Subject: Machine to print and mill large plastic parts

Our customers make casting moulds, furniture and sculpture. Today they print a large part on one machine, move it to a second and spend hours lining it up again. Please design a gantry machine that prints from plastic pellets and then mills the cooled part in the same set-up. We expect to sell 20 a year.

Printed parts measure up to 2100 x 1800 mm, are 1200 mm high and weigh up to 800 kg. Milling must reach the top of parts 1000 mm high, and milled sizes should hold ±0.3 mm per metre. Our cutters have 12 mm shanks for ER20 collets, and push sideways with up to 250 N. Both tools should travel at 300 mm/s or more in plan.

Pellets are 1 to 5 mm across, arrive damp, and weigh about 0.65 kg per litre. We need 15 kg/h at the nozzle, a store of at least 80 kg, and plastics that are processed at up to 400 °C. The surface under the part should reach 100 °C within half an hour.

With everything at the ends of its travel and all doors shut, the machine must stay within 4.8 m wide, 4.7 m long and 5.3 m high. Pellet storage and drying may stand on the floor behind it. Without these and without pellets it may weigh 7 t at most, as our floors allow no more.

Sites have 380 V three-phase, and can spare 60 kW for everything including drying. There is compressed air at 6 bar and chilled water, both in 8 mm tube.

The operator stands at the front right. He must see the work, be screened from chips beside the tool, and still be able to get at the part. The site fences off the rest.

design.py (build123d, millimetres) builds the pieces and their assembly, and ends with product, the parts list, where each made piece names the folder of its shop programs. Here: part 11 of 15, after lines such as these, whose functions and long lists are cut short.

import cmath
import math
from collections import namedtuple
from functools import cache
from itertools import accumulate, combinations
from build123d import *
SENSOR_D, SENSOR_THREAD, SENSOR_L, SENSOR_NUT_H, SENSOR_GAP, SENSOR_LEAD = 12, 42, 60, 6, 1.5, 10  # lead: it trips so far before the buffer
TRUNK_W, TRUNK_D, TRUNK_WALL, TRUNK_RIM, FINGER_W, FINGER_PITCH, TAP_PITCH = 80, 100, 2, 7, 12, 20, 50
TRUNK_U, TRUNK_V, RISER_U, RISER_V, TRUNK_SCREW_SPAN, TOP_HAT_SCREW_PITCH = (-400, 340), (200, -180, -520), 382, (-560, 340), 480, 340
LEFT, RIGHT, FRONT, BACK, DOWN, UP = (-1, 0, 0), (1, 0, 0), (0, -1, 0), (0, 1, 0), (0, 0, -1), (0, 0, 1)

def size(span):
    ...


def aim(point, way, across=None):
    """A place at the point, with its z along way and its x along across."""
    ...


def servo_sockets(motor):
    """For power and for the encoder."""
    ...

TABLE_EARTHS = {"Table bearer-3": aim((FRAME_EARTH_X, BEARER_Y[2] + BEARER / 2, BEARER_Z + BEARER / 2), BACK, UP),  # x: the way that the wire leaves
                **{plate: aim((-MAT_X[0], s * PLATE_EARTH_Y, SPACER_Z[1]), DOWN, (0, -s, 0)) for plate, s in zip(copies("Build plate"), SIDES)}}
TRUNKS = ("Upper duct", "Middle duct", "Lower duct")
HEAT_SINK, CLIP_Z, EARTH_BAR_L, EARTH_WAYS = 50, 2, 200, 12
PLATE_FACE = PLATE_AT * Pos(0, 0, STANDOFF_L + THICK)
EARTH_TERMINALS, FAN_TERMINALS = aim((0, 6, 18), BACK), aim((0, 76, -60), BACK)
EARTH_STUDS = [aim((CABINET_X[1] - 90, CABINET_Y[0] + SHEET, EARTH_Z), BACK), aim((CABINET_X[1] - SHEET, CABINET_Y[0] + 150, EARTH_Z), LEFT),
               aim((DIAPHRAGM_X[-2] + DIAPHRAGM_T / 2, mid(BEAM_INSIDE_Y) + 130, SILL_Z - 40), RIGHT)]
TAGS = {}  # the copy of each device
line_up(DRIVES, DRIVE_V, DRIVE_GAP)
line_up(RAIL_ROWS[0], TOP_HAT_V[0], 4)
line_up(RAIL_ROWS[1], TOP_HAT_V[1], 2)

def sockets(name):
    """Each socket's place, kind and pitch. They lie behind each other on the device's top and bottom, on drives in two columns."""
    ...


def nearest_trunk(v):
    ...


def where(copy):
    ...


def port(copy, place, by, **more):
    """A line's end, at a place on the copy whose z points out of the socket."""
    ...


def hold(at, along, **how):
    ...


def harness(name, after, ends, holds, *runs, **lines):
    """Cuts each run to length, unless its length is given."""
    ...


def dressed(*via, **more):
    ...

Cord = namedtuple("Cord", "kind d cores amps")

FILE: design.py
COLOURS = {"PE": "green-yellow", "N": "light blue", "24V": "brown", "0V": "blue", "K+": "green", "K-": "white"}
CORE_AMPS = {"PE": 0, "K+": 0, "K-": 0, "B+": 1, "B-": 1}  # earth, thermocouple, brake
PHASES, ZONE_LOADS, ZONE_PROBES = "L1 L2 L3", "1a 1b 2a 2b 3a 3b 4a 4b PE", "1+ 1- 2+ 2- 3+ 3- 4+ 4-"
ZONE_TERMINALS = "1a 1b 2a 2b PE 3a 3b 4a 4b PE"  # the load terminals of E1 to E3
MOTOR_CORD, BRAKE_CORD = Cord("orange 4x2.5 screened chain cable", 10.5, "U V W PE", 8), Cord("orange 6x2.5 screened chain cable", 12.5, "U V W PE B+ B-", 8)
TABLE_CORD = Cord("orange 4x1.5 screened chain cable", 9.5, "U V W PE", 5)
LIGHT_CORD, ENCODER_CORD = Cord("black 4x0.75 screened chain cable", 7.5, "U V W PE", 5), Cord("black 4x0.34 screened twisted-pair chain cable", 6, "5V GND D+ D-", 0.2)
BED_CORD, BARREL_CORD = Cord("black 5x1.5 chain cable", 9, "1a 1b 2a 2b PE", 7.9), Cord("black 9x1 chain cable", 11, ZONE_LOADS, 5.7)
PROBES_CORD, PROBE_CORD = Cord("green 8x0.22 screened type K chain cable", 7.5, ZONE_PROBES, 0.01), Cord("grey 4x0.22 screened glass-braided type K cable", 3.5, "1+ 1- 2+ 2-", 0.01)
HEATER_CORD, MAT_CORD = Cord("grey 3x0.75 glass-braided cable", 5, "a b PE", 5.7), Cord("red 4x1 silicone cable with a type K pair", 6, "a b K+ K-", 7.9)
DRYER_CORD, SIGNAL_CORD = Cord("black 5x4 cable", 13, PHASES + " N PE", 12), Cord("black 4x0.5 PUR cable", 5.2, "24V on 0V signal", 1.3)
SENSOR_CORD, REED_CORD = Cord("black 3x0.25 PUR chain cable", 4.2, "24V - 0V signal", 0.1), Cord("black 2x0.25 PUR chain cable", 3.2, "24V signal", 0.1)
VALVE_CORD, LAMP_CORD = SENSOR_CORD._replace(cores="up down 0V"), SENSOR_CORD._replace(cores="green red 0V")
LIMITER_CORD, STOP_CORD = Cord("black 4x0.34 PUR chain cable", 4.8, "24V pulse 0V contact", 0.1), SIGNAL_CORD._replace(cores="1a 1b 2a 2b", amps=0.1)
DUCT_LANES = {"Cabinet": 22, "Gantry": 56, "Table": 84}  # off the mounting plate


def net(label, core):
    return core if core in ("PE", "N", "0V") else f"{label} {core}"


def first_pin(stop):
    """"X1 in.4" is that end from its fourth pin onward."""
    end, _, pin = stop.partition(".")
    return end, int(pin or 1)


def cable(cord, start, end, pinout=None):
    """Its nets are named after the end that it serves. pinout: the terminals at its start, where its cores don't lie side by side."""
    start, first = first_pin(start)
    pins = [(pin, core) for pin, core in enumerate(cord.cores.split(), 1) if core != "-"]
    ways = {core: way for way, core in enumerate(pinout.split() if pinout else [core for _, core in pins], first)}
    cores = [[net(end, core), str(ways[core]), str(pin), COLOURS.get(core, "black"), CORE_AMPS.get(core, cord.amps)] for pin, core in pins]
    return {"kind": cord.kind, "d": cord.d, "from": start, "to": end, "cores": cores}


def patch(kind, d, start, end):
    return {"kind": kind, "d": d, "from": start, "to": end}


def wires(label, cores, mm2, amps, *stops):
    """Single wires side by side, from each stop to the next."""
    pins = [first_pin(stop) for stop in stops]
    colour = lambda core: COLOURS[core] if core in ("PE", "N") else "black" if core.startswith("L") else "dark blue"
    return [[net(label, core), f"{a}.{m + k}", f"{b}.{n + k}", f"{mm2} mm2 {colour(core)} flex", amps * (core != "PE")]
            for (a, m), (b, n) in zip(pins, pins[1:]) for k, core in enumerate(cores.split())]


def on_plate(u, v, w):
    return tuple((PLATE_FACE * Pos(u, v, w)).position)


def earth_ways(first, count):
    pitch = EARTH_BAR_L / EARTH_WAYS
    return port("Earth bar-1", EARTH_TERMINALS * Pos((first + (count - EARTH_WAYS) / 2) * pitch, 0, 0), "ferrule", pitch=pitch)


def earth_ring(number):
    stud = EARTH_STUDS[number - 1] * Pos(0, 0, 2)
    return {"on": f"Earth stud-{number}", "by": "ring M6", "at": list(stud.position), "out": list(UP), "row": list(stud.z_axis.direction)}


def table_ring(copy):
    seat = TABLE_EARTHS[copy]
    return {"on": copy, "by": "ring M5", "at": list(seat.position), "out": list(seat.x_axis.direction), "row": list(seat.z_axis.direction)}


def device_end(name):
    """The devices are wired before the ducts stand between their rows."""
    tag, socket = name.split(" ", 1)
    place, kind, pitch = sockets(TAGS[tag].rpartition("-")[0])[socket]
    if not pitch:
        return port(TAGS[tag], place, kind, after=TAGS[tag])
    return port(TAGS[tag], place, "ferrule", after=TAGS[tag], pins={str(k + 1): list((where(TAGS[tag]) * place * Pos((k - (kind - 1) / 2) * pitch, 0, 0)).position) for k in range(kind)})


def link(label, cores, amps, *sockets):
    """A bow of feeder wires between two neighbours on the rail, outside the duct."""
    ends = {name: device_end(name) for name in sockets}
    bow = [Vector(end["at"]) + Vector(end["out"]) * 48 for end in ends.values()]
    return harness(" to ".join(sockets), TAGS["K1"], ends, {}, dressed(sockets[0], round((bow[1] - bow[0]).length) + 64, *bow, sockets[1]), wires=wires(label, cores, 35, amps, *sockets))


def from_plate(name, after, ends, holds, *runs, mouths=(), sweep=0, **lines):
    """A harness that starts at the mounting plate's devices. Each socket's wires go straight into the nearest duct, and along it to the riser.
    The runs go on from "riser", its upper end, from its rear side, "riser 0" to "riser 2", or from the ducts' front mouths, "mouth 0" to "mouth 2".
    sweep: how far along the duct jacketed cables take to turn into it."""
    lane, taps, ducted = DUCT_LANES[name], {}, []
    used = [end for line in lines.get("cables", ()) for end in (line["from"], line["to"])] + [first_pin(stop)[0] for line in lines.get("wires", ()) for stop in line[1:3]]
    for end in [end for end in dict.fromkeys(used) if end not in ends or ends[end]["on"] == "Earth bar-1"]:
        ends = ends if end in ends else ends | {end: device_end(end)}
        u, v, w = (PLATE_FACE.inverse() * Pos(ends[end]["at"])).position
        level, station = nearest_trunk(v), int(min(u - TRUNK_U[0] + sweep, size(TRUNK_U)) // TAP_PITCH)
        taps.setdefault(level, {})[(station + 0.5) * TAP_PITCH] = tap = f"duct {level}/{station}"
        side, low = math.copysign(TRUNK_W, v - TRUNK_V[level]), min(w, TRUNK_D - 12)
        outside, inside = (on_plate(u, TRUNK_V[level] + side * off, low) for off in (0.8, 0.4))
        ducted.append({"via": [end, inside, tap]} if sweep else dressed(end, *[outside] * (low < w), inside, tap))
    for level in mouths:
        taps.setdefault(level, {})[0] = f"mouth {level}"
    for level, stations in taps.items():
        holds = holds | {tap: hold(on_plate(TRUNK_U[0] + u, TRUNK_V[level], lane), BACK) for u, tap in stations.items()}
        holds[f"riser {level}"] = hold(on_plate(RISER_U, TRUNK_V[level], lane), UP)
        ducted.append({"via": [stations[u] for u in sorted(stations)], "in": f"{TRUNKS[level]}-1", "cover": "ties"})
        ducted.append({"via": [stations[max(stations)], f"riser {level}"], "in": f"{TRUNKS[level]}-1" if max(stations) < size(TRUNK_U) - TRUNK_W / 2 else "Riser duct-1", "cover": "ties"})
    riser = [f"riser {level}" for level in sorted(taps, reverse=True)]
    if not mouths:
        holds["riser"], riser = hold(on_plate(RISER_U, RISER_V[1], lane), UP), [*riser, "riser"]
    return harness(name, after, ends, holds, *[run for run in ducted if len(run["via"]) > 1], {"via": riser, "in": "Riser duct-1"}, *runs, **lines)


def behind_riser(end, level, *way):
    """From a device on the rear wall, along the wall and into the riser's side."""
    return dressed(end, *way, *[on_plate(RISER_U + 0.85 * TRUNK_W, TRUNK_V[level], w) for w in (TRUNK_D + 40, DUCT_LANES["Cabinet"])], f"riser {level}", cover="ties")


def servo_ends(name, motor, **more):
    power, encoder = servo_sockets(motor)
    return {f"{name.lower()} motor": port(f"{name} motor-1", power, "M23 6" if motor.square > 100 else "M17 4", **more), f"{name.lower()} encoder": port(f"{name} motor-1", encoder, "M17 4", keyed="signal insert", **more)}


def servo_cables(name, tag, cord):
    return [cable(cord, f"{tag} motor", f"{name} motor"), cable(ENCODER_CORD, f"{tag} encoder", f"{name} encoder")]


def limit_ends(*numbers):
    return {f"limit {k}": port(f"Limit sensor-{k}", aim((0, 0, -SENSOR_L), DOWN), "M12 4", keyed="label") for k in numbers}
